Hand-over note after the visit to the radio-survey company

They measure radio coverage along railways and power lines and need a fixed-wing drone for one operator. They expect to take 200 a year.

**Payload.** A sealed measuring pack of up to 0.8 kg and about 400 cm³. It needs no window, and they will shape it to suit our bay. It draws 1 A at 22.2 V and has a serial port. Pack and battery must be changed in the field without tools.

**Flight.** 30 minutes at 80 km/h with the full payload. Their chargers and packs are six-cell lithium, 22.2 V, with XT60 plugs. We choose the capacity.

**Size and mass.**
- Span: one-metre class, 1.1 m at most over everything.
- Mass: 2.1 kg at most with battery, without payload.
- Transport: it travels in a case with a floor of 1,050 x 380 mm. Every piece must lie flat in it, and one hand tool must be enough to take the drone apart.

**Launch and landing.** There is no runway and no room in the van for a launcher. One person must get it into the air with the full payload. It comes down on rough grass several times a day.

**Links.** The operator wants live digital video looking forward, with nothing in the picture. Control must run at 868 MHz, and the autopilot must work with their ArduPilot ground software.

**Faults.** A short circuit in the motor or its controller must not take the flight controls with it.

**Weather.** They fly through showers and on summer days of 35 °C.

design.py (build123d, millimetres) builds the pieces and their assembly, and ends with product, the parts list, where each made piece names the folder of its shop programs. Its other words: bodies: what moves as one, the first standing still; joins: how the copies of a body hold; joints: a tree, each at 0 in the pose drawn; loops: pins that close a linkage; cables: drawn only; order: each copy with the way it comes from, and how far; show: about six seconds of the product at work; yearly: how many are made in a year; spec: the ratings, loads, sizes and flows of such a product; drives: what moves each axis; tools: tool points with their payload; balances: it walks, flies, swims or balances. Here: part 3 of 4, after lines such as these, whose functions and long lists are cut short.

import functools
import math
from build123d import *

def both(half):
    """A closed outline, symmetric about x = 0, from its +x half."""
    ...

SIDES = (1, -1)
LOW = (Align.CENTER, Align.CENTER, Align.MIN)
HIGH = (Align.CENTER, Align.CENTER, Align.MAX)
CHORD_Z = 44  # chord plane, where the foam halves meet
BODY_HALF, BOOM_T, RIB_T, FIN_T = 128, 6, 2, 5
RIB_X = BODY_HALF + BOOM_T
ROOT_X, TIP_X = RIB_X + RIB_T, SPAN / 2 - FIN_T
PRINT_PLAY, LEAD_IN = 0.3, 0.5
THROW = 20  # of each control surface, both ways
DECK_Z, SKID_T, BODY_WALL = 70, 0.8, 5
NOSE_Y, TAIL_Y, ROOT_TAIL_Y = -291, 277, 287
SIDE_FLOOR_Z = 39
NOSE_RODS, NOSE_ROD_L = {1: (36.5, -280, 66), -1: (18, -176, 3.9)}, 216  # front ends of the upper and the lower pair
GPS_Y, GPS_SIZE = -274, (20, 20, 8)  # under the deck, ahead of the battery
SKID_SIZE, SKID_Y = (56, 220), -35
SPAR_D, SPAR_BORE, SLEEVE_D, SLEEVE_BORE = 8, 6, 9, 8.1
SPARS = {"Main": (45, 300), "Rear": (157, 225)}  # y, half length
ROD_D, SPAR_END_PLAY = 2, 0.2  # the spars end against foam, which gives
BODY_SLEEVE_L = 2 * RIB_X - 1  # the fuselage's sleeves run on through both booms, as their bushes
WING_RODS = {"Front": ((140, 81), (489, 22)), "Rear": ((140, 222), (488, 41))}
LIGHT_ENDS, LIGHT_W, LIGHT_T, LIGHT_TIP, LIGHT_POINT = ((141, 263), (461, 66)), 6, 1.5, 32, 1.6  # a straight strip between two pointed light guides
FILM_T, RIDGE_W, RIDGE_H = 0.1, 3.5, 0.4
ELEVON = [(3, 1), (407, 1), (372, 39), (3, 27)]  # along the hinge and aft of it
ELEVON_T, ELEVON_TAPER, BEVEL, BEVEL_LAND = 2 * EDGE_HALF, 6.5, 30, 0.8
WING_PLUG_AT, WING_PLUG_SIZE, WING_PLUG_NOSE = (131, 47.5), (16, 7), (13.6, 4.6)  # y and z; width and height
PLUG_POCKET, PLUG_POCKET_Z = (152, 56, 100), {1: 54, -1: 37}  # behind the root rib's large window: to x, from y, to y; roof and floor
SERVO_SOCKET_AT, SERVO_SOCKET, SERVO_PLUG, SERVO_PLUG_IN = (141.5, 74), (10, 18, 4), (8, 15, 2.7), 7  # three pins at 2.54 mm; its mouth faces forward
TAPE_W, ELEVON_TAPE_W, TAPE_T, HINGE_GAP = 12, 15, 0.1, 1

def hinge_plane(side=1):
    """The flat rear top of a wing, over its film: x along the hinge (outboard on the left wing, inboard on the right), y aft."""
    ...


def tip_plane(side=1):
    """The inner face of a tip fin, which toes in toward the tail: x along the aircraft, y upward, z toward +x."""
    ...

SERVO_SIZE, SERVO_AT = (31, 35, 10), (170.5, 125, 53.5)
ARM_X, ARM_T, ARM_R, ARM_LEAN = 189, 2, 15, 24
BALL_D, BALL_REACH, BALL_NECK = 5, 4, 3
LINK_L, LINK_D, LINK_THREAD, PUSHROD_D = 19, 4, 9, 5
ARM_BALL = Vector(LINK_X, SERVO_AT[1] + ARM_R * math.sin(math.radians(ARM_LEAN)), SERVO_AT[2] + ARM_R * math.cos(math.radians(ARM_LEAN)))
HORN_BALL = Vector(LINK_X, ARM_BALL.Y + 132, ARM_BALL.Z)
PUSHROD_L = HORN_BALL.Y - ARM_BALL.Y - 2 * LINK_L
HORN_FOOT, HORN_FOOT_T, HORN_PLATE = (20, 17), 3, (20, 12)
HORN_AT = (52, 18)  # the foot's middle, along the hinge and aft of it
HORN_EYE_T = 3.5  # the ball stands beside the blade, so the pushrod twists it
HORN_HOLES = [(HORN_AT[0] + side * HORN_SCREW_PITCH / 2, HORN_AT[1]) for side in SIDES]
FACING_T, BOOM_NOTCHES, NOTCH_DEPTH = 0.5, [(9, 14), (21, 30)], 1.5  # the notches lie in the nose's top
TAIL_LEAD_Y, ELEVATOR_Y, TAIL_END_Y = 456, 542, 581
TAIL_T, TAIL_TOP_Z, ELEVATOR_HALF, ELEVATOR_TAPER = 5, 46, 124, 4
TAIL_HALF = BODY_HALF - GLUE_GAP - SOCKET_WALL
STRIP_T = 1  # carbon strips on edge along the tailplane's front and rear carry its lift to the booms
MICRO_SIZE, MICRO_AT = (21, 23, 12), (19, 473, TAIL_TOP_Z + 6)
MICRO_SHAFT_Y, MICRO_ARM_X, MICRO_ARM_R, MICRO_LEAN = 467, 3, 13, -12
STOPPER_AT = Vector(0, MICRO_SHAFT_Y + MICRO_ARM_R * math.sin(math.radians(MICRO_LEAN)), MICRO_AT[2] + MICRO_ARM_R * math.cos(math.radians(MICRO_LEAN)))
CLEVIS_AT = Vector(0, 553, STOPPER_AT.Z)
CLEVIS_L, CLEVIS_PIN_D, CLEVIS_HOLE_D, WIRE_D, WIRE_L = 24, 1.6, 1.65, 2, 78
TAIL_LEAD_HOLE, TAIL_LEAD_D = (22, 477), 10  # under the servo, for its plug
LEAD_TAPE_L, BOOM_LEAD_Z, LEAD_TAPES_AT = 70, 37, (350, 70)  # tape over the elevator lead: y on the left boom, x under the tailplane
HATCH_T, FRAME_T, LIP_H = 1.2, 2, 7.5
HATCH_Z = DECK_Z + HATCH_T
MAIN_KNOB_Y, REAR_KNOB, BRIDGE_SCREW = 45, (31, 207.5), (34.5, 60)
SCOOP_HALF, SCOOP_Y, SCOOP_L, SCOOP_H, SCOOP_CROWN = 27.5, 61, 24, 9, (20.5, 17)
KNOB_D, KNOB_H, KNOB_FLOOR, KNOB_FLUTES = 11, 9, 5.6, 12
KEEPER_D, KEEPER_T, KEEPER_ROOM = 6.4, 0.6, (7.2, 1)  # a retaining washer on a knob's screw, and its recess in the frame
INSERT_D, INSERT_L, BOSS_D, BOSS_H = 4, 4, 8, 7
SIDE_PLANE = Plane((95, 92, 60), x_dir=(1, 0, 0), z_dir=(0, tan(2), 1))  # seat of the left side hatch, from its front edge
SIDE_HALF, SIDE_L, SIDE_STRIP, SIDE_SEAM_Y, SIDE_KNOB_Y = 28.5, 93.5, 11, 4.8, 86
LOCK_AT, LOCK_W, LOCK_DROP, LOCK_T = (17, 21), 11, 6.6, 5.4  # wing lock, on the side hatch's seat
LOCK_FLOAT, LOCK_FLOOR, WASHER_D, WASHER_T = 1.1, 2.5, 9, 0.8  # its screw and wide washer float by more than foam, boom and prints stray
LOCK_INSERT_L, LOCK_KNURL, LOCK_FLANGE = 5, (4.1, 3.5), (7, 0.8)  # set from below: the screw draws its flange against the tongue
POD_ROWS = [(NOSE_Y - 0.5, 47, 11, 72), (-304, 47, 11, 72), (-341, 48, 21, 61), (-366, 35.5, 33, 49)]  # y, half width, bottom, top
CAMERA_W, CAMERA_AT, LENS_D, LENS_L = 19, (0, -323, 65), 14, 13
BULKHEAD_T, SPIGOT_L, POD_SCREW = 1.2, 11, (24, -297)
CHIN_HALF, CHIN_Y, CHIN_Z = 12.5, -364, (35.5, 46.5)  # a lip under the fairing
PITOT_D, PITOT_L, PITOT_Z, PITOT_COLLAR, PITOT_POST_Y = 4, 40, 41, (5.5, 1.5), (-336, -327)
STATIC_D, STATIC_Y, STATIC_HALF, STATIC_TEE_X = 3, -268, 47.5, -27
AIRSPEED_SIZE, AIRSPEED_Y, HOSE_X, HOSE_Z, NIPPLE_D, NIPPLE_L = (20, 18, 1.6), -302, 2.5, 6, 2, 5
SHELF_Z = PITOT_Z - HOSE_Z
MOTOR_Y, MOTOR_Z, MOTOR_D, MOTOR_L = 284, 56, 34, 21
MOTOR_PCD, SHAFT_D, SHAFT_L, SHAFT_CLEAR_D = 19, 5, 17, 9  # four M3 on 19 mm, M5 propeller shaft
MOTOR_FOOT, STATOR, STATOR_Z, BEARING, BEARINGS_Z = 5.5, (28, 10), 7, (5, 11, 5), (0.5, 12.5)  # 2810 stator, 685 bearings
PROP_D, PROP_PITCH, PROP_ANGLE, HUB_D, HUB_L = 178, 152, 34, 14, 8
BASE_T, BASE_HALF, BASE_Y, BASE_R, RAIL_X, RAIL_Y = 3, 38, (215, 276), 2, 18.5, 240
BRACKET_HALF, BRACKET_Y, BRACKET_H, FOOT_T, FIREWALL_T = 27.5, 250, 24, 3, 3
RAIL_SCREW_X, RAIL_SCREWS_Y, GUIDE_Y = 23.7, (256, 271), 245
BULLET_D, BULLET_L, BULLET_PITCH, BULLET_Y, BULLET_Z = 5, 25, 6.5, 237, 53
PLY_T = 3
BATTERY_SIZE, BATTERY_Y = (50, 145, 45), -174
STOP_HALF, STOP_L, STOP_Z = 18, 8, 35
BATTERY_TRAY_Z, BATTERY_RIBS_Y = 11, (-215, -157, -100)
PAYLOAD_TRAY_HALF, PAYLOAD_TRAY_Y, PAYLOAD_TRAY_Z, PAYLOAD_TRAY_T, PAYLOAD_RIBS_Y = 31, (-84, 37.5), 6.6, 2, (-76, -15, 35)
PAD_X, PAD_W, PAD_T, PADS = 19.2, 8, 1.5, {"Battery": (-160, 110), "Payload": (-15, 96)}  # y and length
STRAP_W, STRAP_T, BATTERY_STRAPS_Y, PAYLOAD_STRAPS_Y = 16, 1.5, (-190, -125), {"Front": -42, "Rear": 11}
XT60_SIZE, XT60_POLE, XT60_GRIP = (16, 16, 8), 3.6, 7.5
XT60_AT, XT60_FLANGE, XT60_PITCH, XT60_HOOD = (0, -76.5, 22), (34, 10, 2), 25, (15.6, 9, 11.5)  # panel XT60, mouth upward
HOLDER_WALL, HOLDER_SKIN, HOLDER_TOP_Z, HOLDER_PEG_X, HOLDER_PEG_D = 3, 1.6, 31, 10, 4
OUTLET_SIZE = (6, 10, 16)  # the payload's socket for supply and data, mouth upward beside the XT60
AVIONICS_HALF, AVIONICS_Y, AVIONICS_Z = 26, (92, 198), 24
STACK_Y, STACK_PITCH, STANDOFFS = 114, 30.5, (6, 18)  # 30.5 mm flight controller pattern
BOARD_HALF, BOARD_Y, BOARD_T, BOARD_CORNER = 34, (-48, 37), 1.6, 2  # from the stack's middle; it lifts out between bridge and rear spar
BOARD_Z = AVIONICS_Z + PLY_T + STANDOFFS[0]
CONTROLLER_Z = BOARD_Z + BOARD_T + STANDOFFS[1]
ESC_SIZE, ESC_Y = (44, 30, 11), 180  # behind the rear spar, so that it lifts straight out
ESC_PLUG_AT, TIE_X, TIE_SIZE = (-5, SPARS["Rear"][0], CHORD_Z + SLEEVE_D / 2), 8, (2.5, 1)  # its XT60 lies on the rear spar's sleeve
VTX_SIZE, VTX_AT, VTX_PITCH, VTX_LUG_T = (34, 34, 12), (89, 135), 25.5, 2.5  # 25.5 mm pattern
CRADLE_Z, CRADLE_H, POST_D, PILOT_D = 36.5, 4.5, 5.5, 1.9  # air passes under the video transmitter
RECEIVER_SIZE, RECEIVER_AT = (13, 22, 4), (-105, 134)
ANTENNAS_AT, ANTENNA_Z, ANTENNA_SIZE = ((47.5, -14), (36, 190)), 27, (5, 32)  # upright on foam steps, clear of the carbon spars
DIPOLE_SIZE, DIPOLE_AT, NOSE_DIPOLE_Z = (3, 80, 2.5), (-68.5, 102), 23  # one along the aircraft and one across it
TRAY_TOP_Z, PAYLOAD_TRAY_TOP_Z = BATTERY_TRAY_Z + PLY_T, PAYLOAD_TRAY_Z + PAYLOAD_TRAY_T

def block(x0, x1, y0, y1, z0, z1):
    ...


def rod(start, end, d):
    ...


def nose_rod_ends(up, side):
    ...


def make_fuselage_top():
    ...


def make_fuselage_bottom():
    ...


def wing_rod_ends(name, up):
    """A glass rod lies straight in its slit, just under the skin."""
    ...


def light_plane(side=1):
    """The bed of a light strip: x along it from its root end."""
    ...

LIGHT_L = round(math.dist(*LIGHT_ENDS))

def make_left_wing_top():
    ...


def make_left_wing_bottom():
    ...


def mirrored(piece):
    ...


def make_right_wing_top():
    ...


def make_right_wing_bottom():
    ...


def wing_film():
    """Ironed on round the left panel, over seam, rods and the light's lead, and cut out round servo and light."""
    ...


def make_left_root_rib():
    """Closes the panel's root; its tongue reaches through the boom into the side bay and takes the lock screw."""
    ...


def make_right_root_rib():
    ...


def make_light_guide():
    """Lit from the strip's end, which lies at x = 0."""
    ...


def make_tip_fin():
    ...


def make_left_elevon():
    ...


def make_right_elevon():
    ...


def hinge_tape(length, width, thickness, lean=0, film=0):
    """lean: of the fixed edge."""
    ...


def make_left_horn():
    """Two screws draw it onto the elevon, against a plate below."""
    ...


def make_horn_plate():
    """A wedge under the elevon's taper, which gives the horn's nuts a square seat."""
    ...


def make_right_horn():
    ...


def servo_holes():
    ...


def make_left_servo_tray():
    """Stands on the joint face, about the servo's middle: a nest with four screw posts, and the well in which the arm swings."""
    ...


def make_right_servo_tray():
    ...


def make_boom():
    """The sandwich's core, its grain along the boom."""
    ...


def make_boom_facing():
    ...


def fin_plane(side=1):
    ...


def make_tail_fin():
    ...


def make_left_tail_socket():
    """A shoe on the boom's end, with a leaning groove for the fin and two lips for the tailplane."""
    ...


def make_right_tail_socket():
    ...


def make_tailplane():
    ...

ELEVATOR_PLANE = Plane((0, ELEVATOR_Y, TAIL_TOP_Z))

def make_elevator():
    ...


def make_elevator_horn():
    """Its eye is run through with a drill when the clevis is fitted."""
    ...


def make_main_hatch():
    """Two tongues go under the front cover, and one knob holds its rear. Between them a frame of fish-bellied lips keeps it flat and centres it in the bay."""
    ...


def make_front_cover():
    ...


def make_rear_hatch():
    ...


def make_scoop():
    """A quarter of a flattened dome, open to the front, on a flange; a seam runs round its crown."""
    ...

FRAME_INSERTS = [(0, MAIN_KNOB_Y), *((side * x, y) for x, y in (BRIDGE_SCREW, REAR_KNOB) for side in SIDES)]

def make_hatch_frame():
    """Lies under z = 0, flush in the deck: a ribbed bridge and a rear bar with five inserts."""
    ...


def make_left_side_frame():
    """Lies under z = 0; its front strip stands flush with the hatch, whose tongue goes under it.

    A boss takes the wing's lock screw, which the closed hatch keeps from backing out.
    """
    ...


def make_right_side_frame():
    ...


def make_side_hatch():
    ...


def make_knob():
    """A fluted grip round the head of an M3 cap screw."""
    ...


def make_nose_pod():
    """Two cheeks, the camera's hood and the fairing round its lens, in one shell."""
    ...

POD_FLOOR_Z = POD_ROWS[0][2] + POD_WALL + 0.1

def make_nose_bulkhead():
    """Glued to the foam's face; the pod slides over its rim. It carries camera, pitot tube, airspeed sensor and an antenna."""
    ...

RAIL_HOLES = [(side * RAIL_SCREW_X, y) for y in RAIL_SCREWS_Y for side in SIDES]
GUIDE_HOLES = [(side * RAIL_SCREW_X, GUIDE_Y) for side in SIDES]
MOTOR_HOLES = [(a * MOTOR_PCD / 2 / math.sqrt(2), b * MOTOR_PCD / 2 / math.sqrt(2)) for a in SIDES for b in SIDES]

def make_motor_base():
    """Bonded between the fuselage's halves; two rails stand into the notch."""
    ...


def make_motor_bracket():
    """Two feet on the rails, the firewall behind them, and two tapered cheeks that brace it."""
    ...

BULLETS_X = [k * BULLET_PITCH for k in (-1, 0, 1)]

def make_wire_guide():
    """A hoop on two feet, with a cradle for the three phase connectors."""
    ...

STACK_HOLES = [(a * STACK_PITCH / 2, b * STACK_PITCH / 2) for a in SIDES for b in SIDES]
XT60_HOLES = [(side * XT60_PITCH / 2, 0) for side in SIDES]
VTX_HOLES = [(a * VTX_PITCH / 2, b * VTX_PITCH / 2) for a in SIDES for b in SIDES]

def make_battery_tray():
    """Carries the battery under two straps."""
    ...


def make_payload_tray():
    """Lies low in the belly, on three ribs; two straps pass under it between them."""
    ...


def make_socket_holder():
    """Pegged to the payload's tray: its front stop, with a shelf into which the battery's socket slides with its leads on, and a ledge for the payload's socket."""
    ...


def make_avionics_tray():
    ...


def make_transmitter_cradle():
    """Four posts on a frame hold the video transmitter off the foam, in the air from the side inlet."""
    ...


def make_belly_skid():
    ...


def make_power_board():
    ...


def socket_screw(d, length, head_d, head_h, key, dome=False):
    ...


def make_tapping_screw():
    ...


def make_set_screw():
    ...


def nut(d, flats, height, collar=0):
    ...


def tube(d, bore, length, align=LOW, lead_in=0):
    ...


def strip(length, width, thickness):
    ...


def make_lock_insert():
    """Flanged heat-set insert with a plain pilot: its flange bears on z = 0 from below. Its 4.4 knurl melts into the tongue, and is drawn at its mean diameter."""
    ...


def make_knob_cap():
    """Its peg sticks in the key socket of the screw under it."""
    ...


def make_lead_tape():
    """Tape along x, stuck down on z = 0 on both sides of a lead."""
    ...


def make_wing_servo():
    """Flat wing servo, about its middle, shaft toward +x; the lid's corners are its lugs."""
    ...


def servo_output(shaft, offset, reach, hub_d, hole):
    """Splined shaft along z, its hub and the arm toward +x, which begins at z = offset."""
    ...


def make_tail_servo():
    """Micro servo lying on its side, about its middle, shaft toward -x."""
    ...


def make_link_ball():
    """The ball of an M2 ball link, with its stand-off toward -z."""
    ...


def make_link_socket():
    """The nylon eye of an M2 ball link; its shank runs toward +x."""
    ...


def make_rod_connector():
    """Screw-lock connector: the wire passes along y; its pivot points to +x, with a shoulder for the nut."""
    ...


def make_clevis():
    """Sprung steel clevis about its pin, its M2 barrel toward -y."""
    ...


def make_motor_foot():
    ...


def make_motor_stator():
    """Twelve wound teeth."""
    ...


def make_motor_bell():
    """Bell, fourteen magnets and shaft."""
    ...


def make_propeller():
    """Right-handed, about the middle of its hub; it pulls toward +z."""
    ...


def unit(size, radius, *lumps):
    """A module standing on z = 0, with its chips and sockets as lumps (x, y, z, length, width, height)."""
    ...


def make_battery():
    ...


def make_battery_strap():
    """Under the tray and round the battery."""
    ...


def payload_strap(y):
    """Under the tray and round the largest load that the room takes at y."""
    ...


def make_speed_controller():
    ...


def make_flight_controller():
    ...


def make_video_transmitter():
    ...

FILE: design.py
def make_camera():
    """19 mm camera, about its side screws, looking toward -y."""
    with BuildPart() as camera:
        Box(CAMERA_W, CAMERA_W, CAMERA_W)
        fillet(camera.edges().filter_by(Axis.Y), 2)
        front = -CAMERA_W / 2
        add([rod((0, front, 0), (0, front - LENS_L + 6, 0), LENS_D - 2), rod((0, front - LENS_L + 6, 0), (0, front - LENS_L, 0), LENS_D)])
        add([rod((0, front - LENS_L + 0.8, 0), (0, front - LENS_L, 0), LENS_D - 3),
             *(rod((side * CAMERA_W / 2, 0, 0), (side * (CAMERA_W / 2 - 5), 0, 0), 2) for side in SIDES)], mode=Mode.SUBTRACT)
    return camera.part


def make_video_antenna():
    """A sleeve that stands on a rectangular foot."""
    with BuildPart() as antenna:
        add(unit((6, 8, 4), 1))
        Cylinder(ANTENNA_SIZE[0] / 2, ANTENNA_SIZE[1], align=LOW)
    return antenna.part


def make_pitot_tube():
    """Its mouth lies at z = 0; a collar bears on its post, and a nipple takes the hose."""
    with BuildPart() as pitot:
        Cylinder(PITOT_D / 2, PITOT_L, align=LOW)
        chamfer(pitot.edges().sort_by(Axis.Z)[0], LEAD_IN)
        Cylinder(NIPPLE_D / 2, PITOT_L + NIPPLE_L, align=LOW)
        with Locations((0, 0, PITOT_POST_Y[0] - CHIN_Y)):
            Cylinder(PITOT_COLLAR[0] / 2, PITOT_COLLAR[1], align=HIGH)
        Hole(0.7)
    return pitot.part


def make_static_tube():
    """Along x, open at both ends, with a nipple toward -y."""
    with BuildPart() as static:
        for mode, wall in ((Mode.ADD, 0), (Mode.SUBTRACT, 0.4)):
            add([rod((-STATIC_HALF, 0, 0), (STATIC_HALF, 0, 0), STATIC_D - 2 * wall),
                 rod((STATIC_TEE_X, 0, 0), (STATIC_TEE_X, -STATIC_D / 2 - NIPPLE_L, 0), NIPPLE_D - 2 * wall)], mode=mode)
    return static.part


def make_airspeed_sensor():
    with BuildPart() as sensor:
        add(unit(AIRSPEED_SIZE, 1, (0, 2, AIRSPEED_SIZE[2], 11, 10, 7), (0, -6.5, AIRSPEED_SIZE[2], 9, 4, 3)))
        add([rod((side * HOSE_X, 7, HOSE_Z), (side * HOSE_X, 7 + NIPPLE_L, HOSE_Z), NIPPLE_D) for side in SIDES])
    return sensor.part


def xt60_shroud(length):
    """The shrouded half of an XT60, its mouth at z = 0 and upward; its pins are left out."""
    width, _, depth = XT60_SIZE
    with BuildPart() as shroud:
        Box(width, depth, length, align=HIGH)
        fillet(shroud.edges().filter_by(Axis.Z), 1)
        Box(width - 2, depth - 2, XT60_GRIP, align=HIGH, mode=Mode.SUBTRACT)
    return shroud.part


def xt60_plug():
    """The half with sunk contacts, pushed home into a mouth at z = 0."""
    width, length, depth = XT60_SIZE
    with BuildPart() as plug:
        Box(width, depth, length / 2, align=LOW)
        fillet(plug.edges().filter_by(Axis.Z), 1)
        Box(width - 1.96, depth - 1.96, XT60_GRIP - 0.5, align=HIGH)
    return plug.part


def make_battery_socket():
    """Stands on its flange; below it a hood leads both wires out toward -x."""
    with BuildPart() as socket:
        add(unit(XT60_FLANGE, 3, (0, 0, -XT60_HOOD[2], *XT60_HOOD)))
        with Locations((0, 0, XT60_FLANGE[2] + XT60_GRIP)):
            add(xt60_shroud(XT60_GRIP + 1))
        with Locations(*XT60_HOLES):
            Hole(1.2)
    return socket.part


def make_payload_socket():
    with BuildPart() as socket:
        add(unit(OUTLET_SIZE, 0.5))
        with Locations((0, 0, OUTLET_SIZE[2])):
            Box(OUTLET_SIZE[0] - 1.6, OUTLET_SIZE[1] - 1.6, 6, align=HIGH, mode=Mode.SUBTRACT)
    return socket.part


def make_servo_socket():
    """Lies on z = 0, its mouth at y = 0."""
    (width, length, height), (plug_w, _, plug_h) = SERVO_SOCKET, SERVO_PLUG
    with BuildPart() as socket:
        add(block(-width / 2, width / 2, 0, length, 0, height))
        with Locations((0, 0, height / 2)):
            Box(plug_w - 0.04, 2 * SERVO_PLUG_IN, plug_h - 0.04, mode=Mode.SUBTRACT)
    return socket.part


def make_cable_tie():
    """Round the rear spar's sleeve and the XT60 on it, about the sleeve's axis."""
    width, _, depth = XT60_SIZE
    with BuildSketch() as held:
        Circle(SLEEVE_D / 2)
        Polygon(*both([(0.42 * SLEEVE_D, -0.28 * SLEEVE_D), (width / 2, SLEEVE_D / 2), (width / 2, SLEEVE_D / 2 + depth)]), align=None)
    with BuildPart() as tie:
        with BuildSketch(Plane.YZ):
            add(offset(held.sketch, TIE_SIZE[1], mode=Mode.PRIVATE))
            add(held.sketch, mode=Mode.SUBTRACT)
        extrude(amount=TIE_SIZE[0] / 2, both=True)
    return tie.part


def wing_connector(*parts):
    """Rounded blocks about the x axis: from x, to x, width, height."""
    with BuildPart() as connector:
        for x0, x1, width, height in parts:
            with BuildSketch(Plane.YZ.offset(x0)):
                RectangleRounded(width, height, 2)
            extrude(amount=x1 - x0)
    return connector.part


def make_wing_plug():
    """Its flange bears on the root rib at x = 0; its nose reaches through the boom. Its tails lead to the light and to the servo's socket."""
    width, height = WING_PLUG_SIZE
    with BuildPart() as plug:
        add(wing_connector((-13, 0, *WING_PLUG_NOSE), (-BOOM_T, 3.5, width, height), (-1, 0, width + 4, height + 2)))
        chamfer(plug.edges().group_by(Axis.X)[0], 0.8)
    return plug.part


def make_wing_socket():
    mouth = -BOOM_T - 0.5
    with BuildPart() as socket:
        add(wing_connector((-17, mouth, *WING_PLUG_SIZE)))
        add(wing_connector((-13.5, mouth, *(size - 0.04 for size in WING_PLUG_NOSE))), mode=Mode.SUBTRACT)
        chamfer(socket.faces().sort_by(Axis.X)[-1].inner_wires()[0].edges(), LEAD_IN)
    return socket.part


# ==== Places

def facing(at, z_dir, x_dir=None):
    return Plane(at, x_dir=x_dir, z_dir=z_dir).location


def flip(point, side):
    return Vector(side * point[0], point[1], point[2])


def leaning(degrees):
    return Vector(0, math.sin(math.radians(degrees)), math.cos(math.radians(degrees)))


def side_seat(side):
    return Plane(flip(tuple(SIDE_PLANE.origin), side), x_dir=(1, 0, 0), z_dir=SIDE_PLANE.z_dir).location


def across(x, y=0, z=0):
    """Stands a flat piece up: its x along the aircraft, its y upward, its thickness from x toward +x."""
    return facing((x, y, z), (1, 0, 0), (0, 1, 0))


DOWN = Rot(180, 0, 0)
MOTOR = facing((0, MOTOR_Y, MOTOR_Z), (0, 1, 0), (1, 0, 0))
BALLS = [(side, flip(tuple(ball), side)) for side in SIDES for ball in (ARM_BALL, HORN_BALL)]
SHAFTS = {side: flip((SERVO_AT[0] + SERVO_SIZE[0] / 2, *SERVO_AT[1:]), side) for side in SIDES}
MICRO_SHAFT = Vector(MICRO_AT[0] - MICRO_SIZE[0] / 2, MICRO_SHAFT_Y, MICRO_AT[2])
KNOBS = [Pos(0, MAIN_KNOB_Y, HATCH_Z), *(Pos(side * REAR_KNOB[0], REAR_KNOB[1], HATCH_Z) for side in SIDES), *(side_seat(side) * Pos(0, SIDE_KNOB_Y, HATCH_T) for side in SIDES)]
KEEPERS = [KNOBS[k] * Pos(0, 0, -HATCH_T - KEEPER_ROOM[1]) for k in (0, 3, 4)]  # under the hatches that are opened often
HORN_BOLTS = [hinge_plane(side).location * Pos(side * x, y) for side in SIDES for x, y in HORN_HOLES]
WING_PLUGS = [facing((side * RIB_X, *WING_PLUG_AT), (0, 0, 1), (side, 0, 0)) for side in SIDES]
XT60_MOUTH = Vector(XT60_AT) + (0, 0, XT60_FLANGE[2] + XT60_GRIP)
ESC_MOUTH = Vector(ESC_PLUG_AT) + (XT60_SIZE[1] / 2, 0, XT60_SIZE[2] / 2)
VTX_Z = CRADLE_Z + CRADLE_H
LOCKS = [side_seat(side) * Pos(side * LOCK_AT[0], LOCK_AT[1], -LOCK_DROP) for side in SIDES]
SERVO_MOUTHS = [flip((*SERVO_SOCKET_AT, PLUG_POCKET_Z[-1]), side) for side in SIDES]
OUTLET_AT = Vector(STOP_HALF + OUTLET_SIZE[0] / 2, XT60_AT[1], PAYLOAD_TRAY_TOP_Z + HOLDER_SKIN)
WING_ROD_L = {name: round(math.dist(*ends)) - 1 for name, ends in WING_RODS.items()}
ELEVON_TAPE_L = ELEVON[1][0] - ELEVON[0][0] - 6
TAIL_STRIP_L = math.floor(2 * TAIL_HALF)
STACK = [(x, STACK_Y + y) for x, y in STACK_HOLES]

if __name__ == "__main__":
    def rod_places(name):
        ends = [[flip(tuple(end), side) for end in wing_rod_ends(name, up)] for side in SIDES for up in SIDES]
        return [facing(a + (b - a).normalized() * 0.2, b - a) for a, b in ends]

    sleeves = {name: tube(SLEEVE_D, SLEEVE_BORE, reach - ROOT_X - 1) for name, (_, reach) in SPARS.items()}
    body_sleeve = tube(SLEEVE_D, SLEEVE_BORE, BODY_SLEEVE_L)
    spars = {name: tube(SPAR_D, SPAR_BORE, 2 * reach, lead_in=LEAD_IN) for name, (_, reach) in SPARS.items()}
    wing_rods = {name: tube(ROD_D, 0, length) for name, length in WING_ROD_L.items()}
    nose_rod, tip_fin, boom, tail_fin = tube(ROD_D, 0, NOSE_ROD_L), make_tip_fin(), make_boom(), make_tail_fin()
    tail_strip, lead_tape, boom_facing, horn_plate = strip(TAIL_STRIP_L, STRIP_T, TAIL_T), make_lead_tape(), make_boom_facing(), make_horn_plate()
    light, light_guide, side_hatch, knob = strip(LIGHT_L - 2 * LIGHT_TIP, LIGHT_W, LIGHT_T), make_light_guide(), make_side_hatch(), make_knob()
    elevon_tape = hinge_tape(ELEVON_TAPE_L, ELEVON_TAPE_W, ELEVON_T, hinge_plane().z_dir.get_angle(Vector(0, 0, 1)), FILM_T)
    wing_servo, wing_arm = make_wing_servo(), servo_output(5, ARM_X - SHAFTS[1].X, ARM_R, 8, 2.1)
    ball, link, stud, pushrod = make_link_ball(), make_link_socket(), tube(2, 0, PUSHROD_L + 2 * (LINK_THREAD - 1.5), HIGH), tube(PUSHROD_D, 2.5, PUSHROD_L)
    m2x6, m2x14, m2_nut, tapping = socket_screw(2, 6, 3.8, 2, 1.5), socket_screw(2, 14, 3.8, 2, 1.5), nut(2, 4, 1.6, 0.6), make_tapping_screw()
    m3x8, m3x12, m3_nut = socket_screw(3, 8, 5.5, 3, 2.5), socket_screw(3, 12, 5.5, 3, 2.5), nut(3, 5.5, 2.4, 1.6)
    button = {length: socket_screw(3, length, 5.7, 1.65, 2, True) for length in (6, 8, 12, 20)}
    insert, washer, standoff, spacer = tube(INSERT_D, 3, INSERT_L, HIGH), tube(WASHER_D, 3.2, WASHER_T), nut(3, 5, STANDOFFS[0]), nut(3, 5, STANDOFFS[1])
    outer_ring, inner_ring = tube(BEARING[1], 7, BEARING[2]), tube(6.9, BEARING[0], BEARING[2])
    bullet, keeper, antenna, dipole = tube(BULLET_D, 0, BULLET_L), tube(KEEPER_D, 2.96, KEEPER_T), make_video_antenna(), unit(DIPOLE_SIZE, 1, (-2, 0, 0, 6, 10, 3.5))
    wing_plug, wing_socket, servo_plug, servo_socket, lock_insert = make_wing_plug(), make_wing_socket(), strip(*SERVO_PLUG), make_servo_socket(), make_lock_insert()
    battery_strap, pads = make_battery_strap(), {name: strip(PAD_W, length, PAD_T) for name, (_, length) in PADS.items()}

    assembly = Compound(children=[
        Pos() * make_fuselage_bottom(),  # Fuselage bottom-1
        Pos() * make_fuselage_top(),  # Fuselage top-1
        Pos(0, SKID_Y) * make_belly_skid(),  # Belly skid-1
        *[facing(nose_rod_ends(up, side)[0], (0, 1, 0)) * nose_rod for up in SIDES for side in SIDES],  # Nose rod
        *[across(-BODY_SLEEVE_L / 2, y, CHORD_Z) * body_sleeve for y, _ in SPARS.values()],  # Fuselage spar sleeve
        across(-SPARS["Main"][1], SPARS["Main"][0], CHORD_Z) * spars["Main"],  # Main spar-1
        across(-SPARS["Rear"][1], SPARS["Rear"][0], CHORD_Z) * spars["Rear"],  # Rear spar-1
        Pos() * make_left_wing_bottom(),  # Left wing bottom-1
        Pos() * make_left_wing_top(),  # Left wing top-1
        Pos() * make_right_wing_bottom(),  # Right wing bottom-1
        Pos() * make_right_wing_top(),  # Right wing top-1
        *[facing((side * (ROOT_X + 0.5), SPARS["Main"][0], CHORD_Z), (side, 0, 0)) * sleeves["Main"] for side in SIDES],  # Main spar sleeve
        *[facing((side * (ROOT_X + 0.5), SPARS["Rear"][0], CHORD_Z), (side, 0, 0)) * sleeves["Rear"] for side in SIDES],  # Rear spar sleeve
        *[place * wing_rods["Front"] for place in rod_places("Front")],  # Front wing rod
        *[place * wing_rods["Rear"] for place in rod_places("Rear")],  # Rear wing rod
        Pos() * make_left_root_rib(),  # Left root rib-1
        Pos() * make_right_root_rib(),  # Right root rib-1
        *[tip_plane(side).location * Pos(0, 0, min(0, side * FIN_T)) * tip_fin for side in SIDES],  # Tip fin
        *[light_plane(side).location * Pos(LIGHT_L / 2, 0) * light for side in SIDES],  # Light strip
        *[light_plane(side).location * place * light_guide for side in SIDES for place in (Pos(LIGHT_TIP, 0) * Rot(0, 0, 180), Pos(LIGHT_L - LIGHT_TIP, 0))],  # Light guide
        *[place * wing_plug for place in WING_PLUGS],  # Wing plug
        *[Pos(mouth) * servo_socket for mouth in SERVO_MOUTHS],  # Servo socket
        *[Pos(mouth) * Pos(0, SERVO_PLUG_IN - SERVO_PLUG[1] / 2, (SERVO_SOCKET[2] - SERVO_PLUG[2]) / 2) * servo_plug for mouth in SERVO_MOUTHS],  # Servo plug
        Pos() * wing_film(),  # Left wing film-1
        Pos() * mirrored(wing_film()),  # Right wing film-1
        hinge_plane(1).location * make_left_elevon(),  # Left elevon-1
        hinge_plane(-1).location * make_right_elevon(),  # Right elevon-1
        *[hinge_plane(side).location * Pos(side * (ELEVON[0][0] + ELEVON_TAPE_L / 2), 0) * elevon_tape for side in SIDES],  # Elevon hinge tape
        Pos() * make_left_horn(),  # Left horn-1
        Pos() * make_right_horn(),  # Right horn-1
        *[hinge_plane(side).location * Pos(side * HORN_AT[0], 0) * horn_plate for side in SIDES],  # Horn plate
        *[place * Pos(0, 0, HORN_FOOT_T) * m2x14 for place in HORN_BOLTS],  # Horn screw
        *[place * Pos(0, 0, -ELEVON_T) * DOWN * m2_nut for place in HORN_BOLTS],  # Horn nut
        Pos(SERVO_AT[0], SERVO_AT[1], CHORD_Z) * make_left_servo_tray(),  # Left servo tray-1
        Pos(-SERVO_AT[0], SERVO_AT[1], CHORD_Z) * make_right_servo_tray(),  # Right servo tray-1
        *[facing(flip(SERVO_AT, side), (0, 0, 1), (side, 0, 0)) * wing_servo for side in SIDES],  # Elevon servo
        *[facing(SHAFTS[side], (side, 0, 0), leaning(ARM_LEAN)) * wing_arm for side in SIDES],  # Elevon servo arm
        *[Pos(flip(SERVO_AT, side)) * Pos(x, y, SERVO_SIZE[2] / 2) * tapping for side in SIDES for x, y in servo_holes()],  # Servo screw
        *[facing(at, (side, 0, 0)) * ball for side, at in BALLS],  # Link ball
        *[facing(at, (side, 0, 0), (0, way, 0)) * link for (side, at), way in zip(BALLS, 2 * SIDES)],  # Link eye
        *[facing(at, (side, 0, 0)) * Pos(0, 0, BALL_NECK) * m2x14 for side, at in BALLS],  # Link screw
        *[facing(at, (-side, 0, 0)) * Pos(0, 0, BALL_REACH + grip) * m2_nut for (side, at), grip in zip(BALLS, 2 * (ARM_T, HORN_EYE_T))],  # Link nut
        *[facing(at + (0, LINK_L - LINK_THREAD + 1.5, 0), (0, -1, 0)) * stud for _, at in BALLS[::2]],  # Pushrod stud
        *[facing(at + (0, LINK_L, 0), (0, 1, 0)) * pushrod for _, at in BALLS[::2]],  # Pushrod sleeve
        *[across(x + FACING_T) * boom for x in (BODY_HALF, -RIB_X)],  # Boom
        *[across(side * x - (side < 0) * FACING_T) * boom_facing for side in SIDES for x in (BODY_HALF, RIB_X - FACING_T)],  # Boom facing
        Pos() * make_left_tail_socket(),  # Left tail socket-1
        Pos() * make_right_tail_socket(),  # Right tail socket-1
        *[fin_plane(side).location * tail_fin for side in SIDES],  # Tail fin
        Pos(0, 0, TAIL_TOP_Z - TAIL_T) * make_tailplane(),  # Tailplane-1
        *[Pos(0, y, TAIL_TOP_Z - TAIL_T) * tail_strip for y in (TAIL_LEAD_Y + STRIP_T / 2, ELEVATOR_Y - STRIP_T / 2)],  # Tailplane stiffener
        facing((BODY_HALF, LEAD_TAPES_AT[0], BOOM_LEAD_Z), (-1, 0, 0), (0, 1, 0)) * lead_tape,  # Lead tape-1
        Pos(LEAD_TAPES_AT[1], TAIL_LEAD_HOLE[1], TAIL_TOP_Z - TAIL_T) * DOWN * lead_tape,  # Lead tape-2
        ELEVATOR_PLANE.location * make_elevator(),  # Elevator-1
        ELEVATOR_PLANE.location * hinge_tape(2 * ELEVATOR_HALF - 4, TAPE_W, TAIL_T),  # Elevator hinge tape-1
        Pos() * make_elevator_horn(),  # Elevator horn-1
        Pos(MICRO_AT) * make_tail_servo(),  # Elevator servo-1
        facing(MICRO_SHAFT, (-1, 0, 0), leaning(MICRO_LEAN)) * servo_output(4, MICRO_SHAFT.X - MICRO_ARM_X - ARM_T, MICRO_ARM_R, 7, 2.7),  # Elevator servo arm-1
        Pos(STOPPER_AT) * make_rod_connector(),  # Rod connector-1
        facing(STOPPER_AT + (MICRO_ARM_X + ARM_T + 0.1, 0, 0), (1, 0, 0)) * m2_nut,  # Connector nut-1
        Pos(STOPPER_AT + (0, 0, WIRE_D / 2 + 3)) * make_set_screw(),  # Connector screw, thread lock-1
        facing(CLEVIS_AT - (0, 16.5, 0), (0, -1, 0)) * tube(WIRE_D, 0, WIRE_L),  # Elevator pushrod-1
        Pos(CLEVIS_AT) * make_clevis(),  # Clevis-1
        facing(CLEVIS_AT - (0, CLEVIS_L, 0), (0, -1, 0)) * nut(2, 4, 1.6),  # Clevis nut-1
        Pos(0, 0, DECK_Z) * make_hatch_frame(),  # Hatch frame-1
        side_seat(1) * make_left_side_frame(),  # Left side frame-1
        side_seat(-1) * make_right_side_frame(),  # Right side frame-1
        *[place * insert for place in (KEEPERS[0], *(Pos(x, y, DECK_Z) for x, y in FRAME_INSERTS[1:]))],  # Insert
        *[place * insert for place in KEEPERS[1:]],  # Insert
        *[Pos(side * POD_SCREW[0], POD_SCREW[1], POD_FLOOR_Z) * DOWN * insert for side in SIDES],  # Insert
        *[place * Pos(0, 0, -LOCK_T) * lock_insert for place in LOCKS],  # Wing lock insert
        *[place * Pos(0, 0, LOCK_FLOOR) * washer for place in LOCKS],  # Wing lock washer
        *[place * Pos(0, 0, LOCK_FLOOR + WASHER_T) * m3x8 for place in LOCKS],  # Wing lock screw
        Pos(0, 0, DECK_Z) * make_front_cover(),  # Front cover-1
        Pos(0, 0, DECK_Z) * make_main_hatch(),  # Main hatch-1
        Pos(0, 0, DECK_Z) * make_rear_hatch(),  # Rear hatch-1
        Pos(0, SCOOP_Y, HATCH_Z) * make_scoop(),  # Scoop-1
        *[side_seat(side) * side_hatch for side in SIDES],  # Side hatch
        *[place * knob for place in KNOBS],  # Knob
        *[place * Pos(0, 0, KNOB_FLOOR) * m3x12 for place in KNOBS],  # Knob screw, nylon patch
        *[place * keeper for place in KEEPERS],  # Knob keeper
        KNOBS[0] * Pos(0, 0, KNOB_FLOOR + 3) * make_knob_cap(),  # Knob cap-1
        *[Pos(side * BRIDGE_SCREW[0], BRIDGE_SCREW[1], HATCH_Z) * washer for side in SIDES],  # Hatch washer
        *[Pos(side * BRIDGE_SCREW[0], BRIDGE_SCREW[1], HATCH_Z + WASHER_T) * button[6] for side in SIDES],  # Hatch screw, nylon patch
        Pos() * make_nose_bulkhead(),  # Nose bulkhead-1
        Pos() * make_nose_pod(),  # Nose pod-1
        *[Pos(side * POD_SCREW[0], POD_SCREW[1], POD_ROWS[0][2]) * DOWN * button[6] for side in SIDES],  # Pod screw, nylon patch
        Pos(CAMERA_AT) * make_camera(),  # Camera-1
        *[facing((side * (CAMERA_W / 2 + 2), *CAMERA_AT[1:]), (side, 0, 0)) * m2x6 for side in SIDES],  # Camera screw
        facing((0, CHIN_Y, PITOT_Z), (0, 1, 0)) * make_pitot_tube(),  # Pitot tube-1
        Pos(0, STATIC_Y, CHORD_Z) * make_static_tube(),  # Static tube-1
        Pos(-HOSE_X, AIRSPEED_Y, SHELF_Z) * Rot(0, 0, 180) * make_airspeed_sensor(),  # Airspeed sensor-1
        Pos(0, GPS_Y, DECK_Z - BODY_WALL - GPS_SIZE[2]) * unit((*GPS_SIZE[:2], 4), 1.5, (0, 0, 4, 18, 18, GPS_SIZE[2] - 4)),  # GPS and compass-1
        Pos(0, 0, CHORD_Z - BASE_T) * make_motor_base(),  # Motor base-1
        Pos(0, 0, CHORD_Z) * make_motor_bracket(),  # Motor bracket-1
        Pos(0, GUIDE_Y, CHORD_Z) * make_wire_guide(),  # Wire guide-1
        *[Pos(x, y, CHORD_Z + FOOT_T) * m3x12 for x, y in RAIL_HOLES],  # Bracket screw
        *[Pos(x, y, CHORD_Z + FOOT_T) * button[12] for x, y in GUIDE_HOLES],  # Guide screw
        *[Pos(x, y, CHORD_Z - BASE_T) * DOWN * Rot(0, 0, 30) * m3_nut for x, y in RAIL_HOLES + GUIDE_HOLES],  # Rail nut
        *[facing((x, BULLET_Y, BULLET_Z), (0, 1, 0)) * bullet for x in BULLETS_X],  # Phase connector
        MOTOR * make_motor_foot(),  # Motor foot-1
        MOTOR * make_motor_stator(),  # Motor stator-1
        *[MOTOR * Pos(0, 0, z) * outer_ring for z in BEARINGS_Z],  # Motor bearing outer ring
        *[MOTOR * Pos(0, 0, z) * inner_ring for z in BEARINGS_Z],  # Motor bearing inner ring
        MOTOR * make_motor_bell(),  # Motor rotor-1
        *[MOTOR * Pos(x, y, -FIREWALL_T) * DOWN * m3x8 for x, y in MOTOR_HOLES],  # Motor screw, thread lock
        MOTOR * Pos(0, 0, MOTOR_L + HUB_L / 2) * Rot(0, 0, PROP_ANGLE) * DOWN * make_propeller(),  # Propeller-1
        MOTOR * Pos(0, 0, MOTOR_L + HUB_L) * tube(10, 5.3, 1),  # Propeller washer-1
        MOTOR * Pos(0, 0, MOTOR_L + HUB_L + 1) * nut(5, 8, 4.7, 1.5),  # Propeller nut-1

        Pos(0, 0, BATTERY_TRAY_Z) * make_battery_tray(),  # Battery tray-1
        *[Pos(side * PAD_X, PADS["Battery"][0], TRAY_TOP_Z) * pads["Battery"] for side in SIDES],  # Battery pad
        Pos(0, 0, PAYLOAD_TRAY_Z) * make_payload_tray(),  # Payload tray-1
        *[Pos(side * PAD_X, PADS["Payload"][0], PAYLOAD_TRAY_TOP_Z) * pads["Payload"] for side in SIDES],  # Payload pad
        Pos(0, BATTERY_Y, TRAY_TOP_Z + PAD_T) * make_battery(),  # Battery-1
        *[Pos(0, y, BATTERY_TRAY_Z) * battery_strap for y in BATTERY_STRAPS_Y],  # Battery strap
        Pos(0, PAYLOAD_STRAPS_Y["Front"], PAYLOAD_TRAY_Z) * payload_strap(PAYLOAD_STRAPS_Y["Front"]),  # Front payload strap-1
        Pos(0, PAYLOAD_STRAPS_Y["Rear"], PAYLOAD_TRAY_Z) * payload_strap(PAYLOAD_STRAPS_Y["Rear"]),  # Rear payload strap-1
        Pos() * make_socket_holder(),  # Socket holder-1
        Pos(OUTLET_AT) * make_payload_socket(),  # Payload socket-1
        Pos(XT60_AT) * make_battery_socket(),  # Battery socket-1
        *[Pos(XT60_AT) * Pos(x, y, XT60_FLANGE[2]) * tapping for x, y in XT60_HOLES],  # Socket screw
        Pos(XT60_MOUTH) * xt60_plug(),  # Battery plug-1
        Pos(0, 0, AVIONICS_Z) * make_avionics_tray(),  # Avionics tray-1
        *[Pos(x, y, AVIONICS_Z + PLY_T) * standoff for x, y in STACK],  # Board standoff
        *[Pos(x, y, AVIONICS_Z) * DOWN * button[20] for x, y in STACK],  # Tray screw
        Pos(0, STACK_Y, BOARD_Z) * make_power_board(),  # Power board-1
        *[Pos(x, y, BOARD_Z + BOARD_T) * spacer for x, y in STACK],  # Stack spacer
        Pos(0, STACK_Y, CONTROLLER_Z) * make_flight_controller(),  # Flight controller-1
        *[Pos(x, y, CONTROLLER_Z + BOARD_T) * button[8] for x, y in STACK],  # Stack screw
        Pos(0, ESC_Y, AVIONICS_Z + PLY_T) * make_speed_controller(),  # Speed controller-1
        facing(ESC_MOUTH, (1, 0, 0), (0, 1, 0)) * xt60_shroud(XT60_SIZE[1]),  # Controller plug-1
        facing(ESC_MOUTH, (1, 0, 0), (0, 1, 0)) * xt60_plug(),  # Controller socket-1
        Pos(TIE_X, ESC_PLUG_AT[1], CHORD_Z) * make_cable_tie(),  # Cable tie-1
        Pos(*VTX_AT, CRADLE_Z) * make_transmitter_cradle(),  # Transmitter cradle-1
        Pos(*VTX_AT, VTX_Z) * make_video_transmitter(),  # Video transmitter-1
        *[Pos(*VTX_AT, VTX_Z) * Pos(x, y, VTX_LUG_T) * tapping for x, y in VTX_HOLES],  # Transmitter screw
        *[Pos(x, y, ANTENNA_Z) * antenna for x, y in ANTENNAS_AT],  # Video antenna
        Pos(*RECEIVER_AT, SIDE_FLOOR_Z) * unit((*RECEIVER_SIZE[:2], 1.2), 1, (0, 0, 1.2, 10, 14, RECEIVER_SIZE[2] - 1.2)),  # Receiver-1
        *[place * dipole for place in (Pos(*DIPOLE_AT, SIDE_FLOOR_Z), facing((0, NOSE_Y - BULKHEAD_T, NOSE_DIPOLE_Z), (0, -1, 0), (0, 0, -1)))],  # Control antenna
        *[place * wing_socket for place in WING_PLUGS],  # Wing socket
    ])


# ==== The product

def made(material, finish, *names, **more):
    return {name: {"folder": name.lower().replace(" ", "_"), "material": material, "finish": finish, **more} for name in names}


def bought(what, finish, grams, material=None, **more):
    return {"bought": what, "finish": finish, "grams": grams, **({"material": material} if material else {}), **more}


def thread(d, start, end, male=False):
    return {"male": male, "d": d, "pitch": {2: 0.4, 3: 0.5, 5: 0.8}[d], "from": list(start), "to": list(end)}


def copies(name, *numbers):
    return [f"{name}-{n}" for n in numbers]


def glued(base, *others):
    return [[other, base, "glue"] for other in others]


def put(names, way=(0, 0, 1), travel=60, **more):
    return {"put": [names] if isinstance(names, str) else names, "from": list(way), "travel": travel, **more}


BLUE, WING_BLUE, LIGHT, YELLOW = "#3f7cc4 plastic", "#467ab8 plastic", "#7ff6ff plastic", "#f2c200 plastic"
BLACK, BLACK_FILM, CARBON = "#2b2b2d plastic", "#2b2b2e paint", "#1c1c1e plastic"
MOTOR_NAME = "brushless outrunner motor 2810 800 KV with winding thermistor, 22.2 V 750 W"
WING_SERVO_NAME = "metal-geared wing servo with potentiometer, 5 V 0.8 N m"
TAIL_SERVO_NAME = "metal-geared micro servo with potentiometer, 5 V 0.35 N m"
MOTOR_SCREW, CONNECTOR_SCREW = (f"{name} screw, thread lock" for name in ("Motor", "Connector"))
KNOB_SCREW, HATCH_SCREW, POD_SCREW_NAME = (f"{name} screw, nylon patch" for name in ("Knob", "Hatch", "Pod"))
pieces = {
    **made("foam", BLUE, "Fuselage top", "Fuselage bottom", "Left wing top", "Left wing bottom", "Right wing top", "Right wing bottom"),  # EPP
    **made("foam", BLACK, "Tailplane", "Tail fin", "Tip fin"),  # EPP sheet
    **made("cedar", BLACK_FILM, "Left elevon", "Right elevon", "Elevator"),
    **made("spruce", BLACK_FILM, "Boom"),
    **made("plywood", BLACK_FILM, "Boom facing"),
    **made("acrylic", LIGHT, "Light guide"),
    **made("plywood", "plywood", "Battery tray", "Payload tray", "Avionics tray"),
    **made("PETG", BLACK, "Rear hatch", "Front cover", "Hatch frame", "Knob", "Left servo tray", "Right servo tray"),
    **made("PA12", BLACK, "Main hatch", "Side hatch", "Nose pod", "Nose bulkhead", "Scoop", "Left side frame", "Right side frame", "Left root rib", "Right root rib",
           "Left tail socket", "Right tail socket", "Left horn", "Right horn", "Elevator horn", "Horn plate", "Socket holder", "Transmitter cradle"),
    **made("PA12", "#1f6fd0 plastic", "Wire guide"),
    **made("ABS", BLACK, "Belly skid"),
    **made("phenolic laminate", BLACK, "Motor base"),
    **made("aluminium 6061-T6", "black anodised", "Motor bracket"),
    **made("FR4", "green", "Power board"),
    "Main spar": bought(f"carbon tube 8 x 6 x {2 * SPARS['Main'][1]}", CARBON, 20, "carbon fibre"),
    "Rear spar": bought(f"carbon tube 8 x 6 x {2 * SPARS['Rear'][1]}", CARBON, 15, "carbon fibre"),
    **{name: bought(f"telescoping carbon tube 9 x 8, {length} long", CARBON, round(0.019 * length, 1), "carbon fibre") for name, length in (
        ("Fuselage spar sleeve", BODY_SLEEVE_L), *((f"{spar} spar sleeve", reach - ROOT_X - 1) for spar, (_, reach) in SPARS.items()))},
    "Nose rod": bought(f"glass fibre rod 2 x {NOSE_ROD_L}", "#dfe3e6 plastic", 1.3, "glass fibre"),
    **{f"{name} wing rod": bought(f"glass fibre rod 2 x {length}", "#dfe3e6 plastic", round(length * 0.006, 1), "glass fibre") for name, length in WING_ROD_L.items()},
    "Tailplane stiffener": bought(f"carbon strip 5 x 1 x {TAIL_STRIP_L}", CARBON, 2, "carbon fibre"),
    "Lead tape": bought(f"polyester tape 12 mm, {LEAD_TAPE_L} long", BLACK, 0.1, "PET", flexible=True),
    **{f"{hand} wing film": bought(f"blue laminating film 38 um with hot-melt adhesive, {hand.lower()} blank", WING_BLUE, 6.7, "PET", flexible=True) for hand in ("Left", "Right")},
    "Elevon hinge tape": bought("polyester hinge tape 15 mm, two long strips", WING_BLUE, 1.2, "PET", flexible=True),
    "Elevator hinge tape": bought("polyester hinge tape 12 mm, two short strips", BLACK, 0.7, "PET", flexible=True),
    "Light strip": bought("cyan COB LED light strip 5 V 2 W with diffuser", LIGHT, 2.5),
    "Elevon servo": bought(WING_SERVO_NAME, "#3a3436 plastic", 22),
    "Elevon servo arm": bought(WING_SERVO_NAME, "aluminium", 1.5),
    "Elevator servo": bought(TAIL_SERVO_NAME, "#232325 plastic", 11),
    "Elevator servo arm": bought(TAIL_SERVO_NAME, BLACK, 0.7),
    "Link ball": bought("ball link M2", "steel", 0.5),
    "Link eye": bought("ball link M2", BLACK, 0.4, threads=[thread(2, (LINK_L, 0, 0), (LINK_L - LINK_THREAD, 0, 0))]),
    "Pushrod stud": {"bought": f"ROD M2x{round(PUSHROD_L + 2 * (LINK_THREAD - 1.5))}"},
    "Pushrod sleeve": bought(f"carbon tube 5 x 2.5 x {round(PUSHROD_L)}", CARBON, 2.2, "carbon fibre"),
    "Rod connector": bought("screw-lock pushrod connector 2 mm", "chrome", 0.9,
                            threads=[thread(3, (0, 0, 4), (0, 0, 0.5)), thread(2, (MICRO_ARM_X + ARM_T + 0.1, 0, 0), (MICRO_ARM_X + ARM_T + 3.1, 0, 0), True)]),
    "Elevator pushrod": bought("stainless pushrod 2 mm with M2 end", "stainless steel", 1.9, threads=[thread(2, (0, 0, 0), (0, 0, 12), True)]),
    "Clevis": bought("spring steel clevis clip M2", "chrome", 1.4, flexible=True, threads=[thread(2, (0, -CLEVIS_L, 0), (0, -15, 0))]),
    "Motor foot": bought(MOTOR_NAME, "#1f6fd0 paint", 10, threads=[thread(3, (x, y, 0), (x, y, MOTOR_FOOT)) for x, y in MOTOR_HOLES]),
    "Motor stator": bought(MOTOR_NAME, "copper", 31),
    "Motor bearing outer ring": bought(MOTOR_NAME, "steel", 1.3),
    "Motor bearing inner ring": bought(MOTOR_NAME, "steel", 0.6),
    "Motor rotor": bought(MOTOR_NAME, "#1a1a1c paint", 25, threads=[thread(5, (0, 0, MOTOR_L + HUB_L - 2), (0, 0, MOTOR_L + SHAFT_L), True)]),
    "Propeller": bought("two-blade propeller 7 x 6 inch, glass-filled nylon", "#85858a plastic", 8, "PA6-GF30"),
    "Phase connector": bought("bullet connector pair 3.5 mm 60 A, sleeved", "chrome", 2),
    "Speed controller": bought("brushless speed controller 6S 80 A with capacitor and heat sink", "#25282c plastic", 40),
    # A plain flight pack: a cut-off would take the controls with it. The board fuses each branch, and the autopilot watches volts and amps
    "Battery": bought("lithium polymer flight battery 6S 22.2 V 4 Ah 30 C with balance plug", "#39424d plastic", 580),
    "Battery strap": bought("hook-and-loop strap 16 x 280", "#d9531e fabric", 2.5, "fabric"),
    **{f"{name} payload strap": bought(f"hook-and-loop strap 16 x {length}", "#d9531e fabric", round(length * 0.009, 1), "fabric") for name, length in (("Front", 320), ("Rear", 340))},
    **{f"{name} pad": bought(f"self-adhesive non-slip strip 8 x {length}", "black rubber", round(length * 0.011, 1), "rubber") for name, (_, length) in PADS.items()},
    "Battery socket": bought("XT60 panel connector 60 A, shrouded pins", YELLOW, 5),
    "Battery plug": bought("XT60 connector 60 A, sunk contacts, on the battery's lead", YELLOW, 4),
    "Controller socket": bought("XT60 connector 60 A, sunk contacts, on the board's lead", YELLOW, 4),
    "Controller plug": bought("XT60 connector 60 A, shrouded pins, on the speed controller's lead", YELLOW, 3.5),
    "Cable tie": bought("releasable cable tie 2.5 x 100", BLACK, 0.2, "PA6", flexible=True),
    "Flight controller": bought("ArduPilot flight controller board 5 V with gyro and barometer, coated", "#1d4f91 plastic", 9),
    "GPS and compass": bought("satellite positioning and compass module 5 V", "#c9b99a plastic", 8),
    "Receiver": bought("868 MHz diversity control receiver 5 V", "#20603a plastic", 2),
    "Control antenna": bought("868 MHz dipole antenna", BLACK, 1.5),
    "Video transmitter": bought("digital video transmitter 7 to 26 V 8 W, on low power until armed", "aluminium", 20),
    "Video antenna": bought("5.8 GHz sleeve antenna", BLACK, 1),
    "Camera": bought("19 mm digital video camera with M12 lens that covers 55 degrees in height", "#141416 plastic", 9,
                     threads=[thread(2, (side * CAMERA_W / 2, 0, 0), (side * (CAMERA_W / 2 - 5), 0, 0)) for side in SIDES]),
    "Pitot tube": bought("pitot tube 4 x 40 with collar, black anodised aluminium", "black anodised", 1.3),
    "Static tube": bought("static tube 3 x 95 with hose tee, nylon", BLACK, 0.4, "PA6"),
    "Airspeed sensor": bought("differential pressure airspeed sensor 5 V", "#20603a plastic", 3),
    "Wing plug": bought("keyed five-pin wing connector 3 A, plug", "#f0f0ea plastic", 1.5),
    "Wing socket": bought("keyed five-pin wing connector 3 A, socket", "#f0f0ea plastic", 1),
    "Servo socket": bought("keyed three-pin servo connector 3 A, socket, on the wing plug's tail", BLACK, 0.6),
    "Servo plug": bought("keyed three-pin servo connector 3 A, plug, on the servo's lead", BLACK, 0.4),
    "Payload socket": bought("keyed four-pin in-line socket 3 A, for supply and serial data", "#f0f0ea plastic", 0.8),
    "Board standoff": bought("nylon hexagon standoff M3 x 6", BLACK, 0.1, "PA6", threads=[thread(3, (0, 0, 0), (0, 0, STANDOFFS[0]))]),
    "Stack spacer": bought("nylon hexagon standoff M3 x 18", BLACK, 0.3, "PA6", threads=[thread(3, (0, 0, 0), (0, 0, STANDOFFS[1]))]),
    **{name: bought("wide washer ISO 7093 M3, stainless", "stainless steel", 0.35) for name in ("Hatch washer", "Wing lock washer")},
    "Knob keeper": bought("nylon retaining washer for M3", "#f0f0ea plastic", 0.02, "PA6"),
    "Knob cap": bought("cover cap for an M3 cap screw", BLACK, 0.02, "PA6"),
    "Insert": {"bought": "INSERT M3x4"},
    "Wing lock insert": bought("flanged, knurled brass heat-set insert M3 x 5, flange 7", "brass", 0.45, threads=[thread(3, (0, 0, LOCK_INSERT_L), (0, 0, -LOCK_FLANGE[1]))]),
    **{name: {"bought": "TAPPING 2.2x6.5"} for name in ("Servo screw", "Socket screw", "Transmitter screw")},
    "Link screw": {"bought": "ISO4762 M2x14"},
    "Horn screw": {"bought": "ISO4762 M2x14", "finish": "blackened steel"},
    "Camera screw": {"bought": "ISO4762 M2x6"},
    **{name: {"bought": "ISO10511 M2"} for name in ("Link nut", "Connector nut", "Horn nut")},
    "Clevis nut": {"bought": "ISO4032 M2"},
    CONNECTOR_SCREW: {"bought": "ISO4026 M3x3", "finish": "blackened steel"},
    **{name: {"bought": "ISO4762 M3x8"} for name in ("Wing lock screw", MOTOR_SCREW)},
    KNOB_SCREW: {"bought": "ISO4762 M3x12", "finish": "blackened steel"},
    "Bracket screw": {"bought": "ISO4762 M3x12", "finish": "stainless steel"},
    "Guide screw": {"bought": "ISO7380 M3x12", "finish": "stainless steel"},
    **{name: {"bought": "ISO7380 M3x6", "finish": "stainless steel"} for name in (HATCH_SCREW, POD_SCREW_NAME)},
    "Stack screw": {"bought": "ISO7380 M3x8", "finish": "stainless steel"},
    "Tray screw": {"bought": "ISO7380 M3x20", "finish": "stainless steel"},
    "Propeller washer": {"bought": "ISO7089 M5", "finish": "blackened steel"},
    "Rail nut": {"bought": "ISO10511 M3"},
    "Propeller nut": {"bought": "ISO7040 M5", "finish": "blackened steel"},
}

ROTOR = ["Motor rotor-1", *copies("Motor bearing inner ring", 1, 2)]
STATOR_PARTS = ["Motor foot-1", "Motor stator-1", *copies("Motor bearing outer ring", 1, 2)]
bodies = {"airframe": ["Fuselage bottom-1"], "propeller": [*ROTOR, "Propeller-1", "Propeller washer-1", "Propeller nut-1"],
          "elevator": ["Elevator-1", "Elevator horn-1"], "elevator servo arm": ["Elevator servo arm-1"],
          "elevator pushrod": ["Rod connector-1", "Connector nut-1", f"{CONNECTOR_SCREW}-1", "Elevator pushrod-1", "Clevis-1", "Clevis nut-1"]}
joints = [
    {"name": "propeller", "type": "hinge", "on": "airframe", "moves": "propeller", "at": [0, MOTOR_Y + MOTOR_L / 2, MOTOR_Z], "axis": [0, -1, 0]},
    {"name": "elevator", "type": "hinge", "on": "airframe", "moves": "elevator", "at": [0, ELEVATOR_Y + HINGE_GAP / 2, TAIL_TOP_Z], "axis": [1, 0, 0],
     "range": [-THROW, THROW], "flexes": "Elevator hinge tape-1"},
    {"name": "elevator servo", "type": "hinge", "on": "airframe", "moves": "elevator servo arm", "at": MICRO_SHAFT, "axis": [1, 0, 0]},
    {"name": "elevator pushrod", "type": "hinge", "on": "elevator servo arm", "moves": "elevator pushrod", "at": STOPPER_AT + (MICRO_ARM_X + ARM_T / 2, 0, 0), "axis": [1, 0, 0]}]
loops = [{"between": ["elevator pushrod", "elevator"], "at": CLEVIS_AT, "axis": [1, 0, 0]}]
# The motor's winding keeps the propeller under its speed limit, even unloaded on a fresh pack. Its speed is that of level flight at full throttle.
# The autopilot holds the winding's current (the shunt's, over the throttle's duty) to 21 A. It allows 34 A for 5 s, at launch or with the winding
# under 80 C; from 130 C at the winding's thermistor it lowers the limit.
# The linkages gear the servos down by about 1.3.
drives = [{"joint": "propeller", "by": ["Motor stator-1", "Motor rotor-1"], "rated": 0.25, "peak": 0.4, "speed": 16000 * 6},
          {"joint": "elevator", "by": ["Elevator servo-1", "Elevator servo arm-1"], "rated": 0.15, "peak": 0.45, "speed": 400}]
BODY_SLEEVES, PAYLOAD_STRAPS = copies("Fuselage spar sleeve", 1, 2), [f"{name} payload strap-1" for name in PAYLOAD_STRAPS_Y]
# The spars are not glued: they slide through the sleeves, and the locked panels shut them in.
joins = [
    # Foam is primed and bonded with a polyurethane adhesive; the sleeves are set on spars in a jig
    *glued("Fuselage bottom-1", "Fuselage top-1", "Belly skid-1", *copies("Nose rod", 3, 4), *BODY_SLEEVES, "Battery tray-1", "Payload tray-1", "Avionics tray-1", "Motor base-1",
           "Nose bulkhead-1", "Static tube-1"),
    *glued("Fuselage top-1", *copies("Nose rod", 1, 2), *BODY_SLEEVES, "Motor base-1", "Nose bulkhead-1", "Hatch frame-1", "Left side frame-1", "Right side frame-1",
           "Front cover-1", "Static tube-1"),
    *glued("Nose bulkhead-1", "Pitot tube-1"), *glued("Socket holder-1", "Payload socket-1"),
    *glued("Fuselage bottom-1", "Transmitter cradle-1", *copies("Wing socket", 1, 2)),  # each socket is set on its wing's plug
    *glued("Rear hatch-1", "Scoop-1"), *glued("Battery tray-1", *copies("Battery pad", 1, 2)), *glued("Payload tray-1", "Socket holder-1", *copies("Payload pad", 1, 2)),
    *glued("Wire guide-1", *copies("Phase connector", 1, 2, 3)), *glued("Boom facing-1", "Lead tape-1"),
    *glued("Tailplane-1", *copies("Tailplane stiffener", 1, 2), "Elevator hinge tape-1", "Elevator servo-1", "Lead tape-2"),
    *glued("Elevator-1", "Elevator hinge tape-1", "Elevator horn-1"),
    *([f"Knob-{n}", f"{KNOB_SCREW}-{n}", "glue"] for n in range(1, 6)), ["Knob cap-1", f"{KNOB_SCREW}-1", "press"],
    *([f"Knob keeper-{k}", f"{KNOB_SCREW}-{n}", "press"] for k, n in enumerate((1, 4, 5), 1)),
    *glued("Fuselage bottom-1", *copies("Video antenna", 1, 2), "Receiver-1", "Control antenna-1"), *glued("Nose bulkhead-1", "Control antenna-2", "Airspeed sensor-1"),
    *glued("Left wing bottom-1", "Servo socket-1"), *glued("Right wing bottom-1", "Servo socket-2"),
    *glued("Fuselage top-1", "GPS and compass-1"), *glued("Avionics tray-1", "Speed controller-1"),
    *([f"Insert-{n}", seat, "press"] for n, seat in enumerate([*5 * ["Hatch frame-1"], "Left side frame-1", "Right side frame-1", *2 * ["Nose bulkhead-1"]], 1)),
    ["Wing lock insert-1", "Left root rib-1", "press"], ["Wing lock insert-2", "Right root rib-1", "press"],
    *([strap_copy, held, "tie"] for strap_copy in copies("Battery strap", 1, 2) for held in ("Battery tray-1", "Battery-1")),
    *([strap_copy, "Payload tray-1", "tie"] for strap_copy in PAYLOAD_STRAPS),
    *(["Cable tie-1", held, "tie"] for held in (BODY_SLEEVES[1], "Controller socket-1")),
    ["Battery plug-1", "Battery socket-1", "press"], ["Controller socket-1", "Controller plug-1", "press"],
    *([f"{name} plug-{n}", f"{name} socket-{n}", "press"] for name in ("Wing", "Servo") for n in (1, 2))]

panels, boom_steps, tail_steps, panel_steps = [], [], [], []
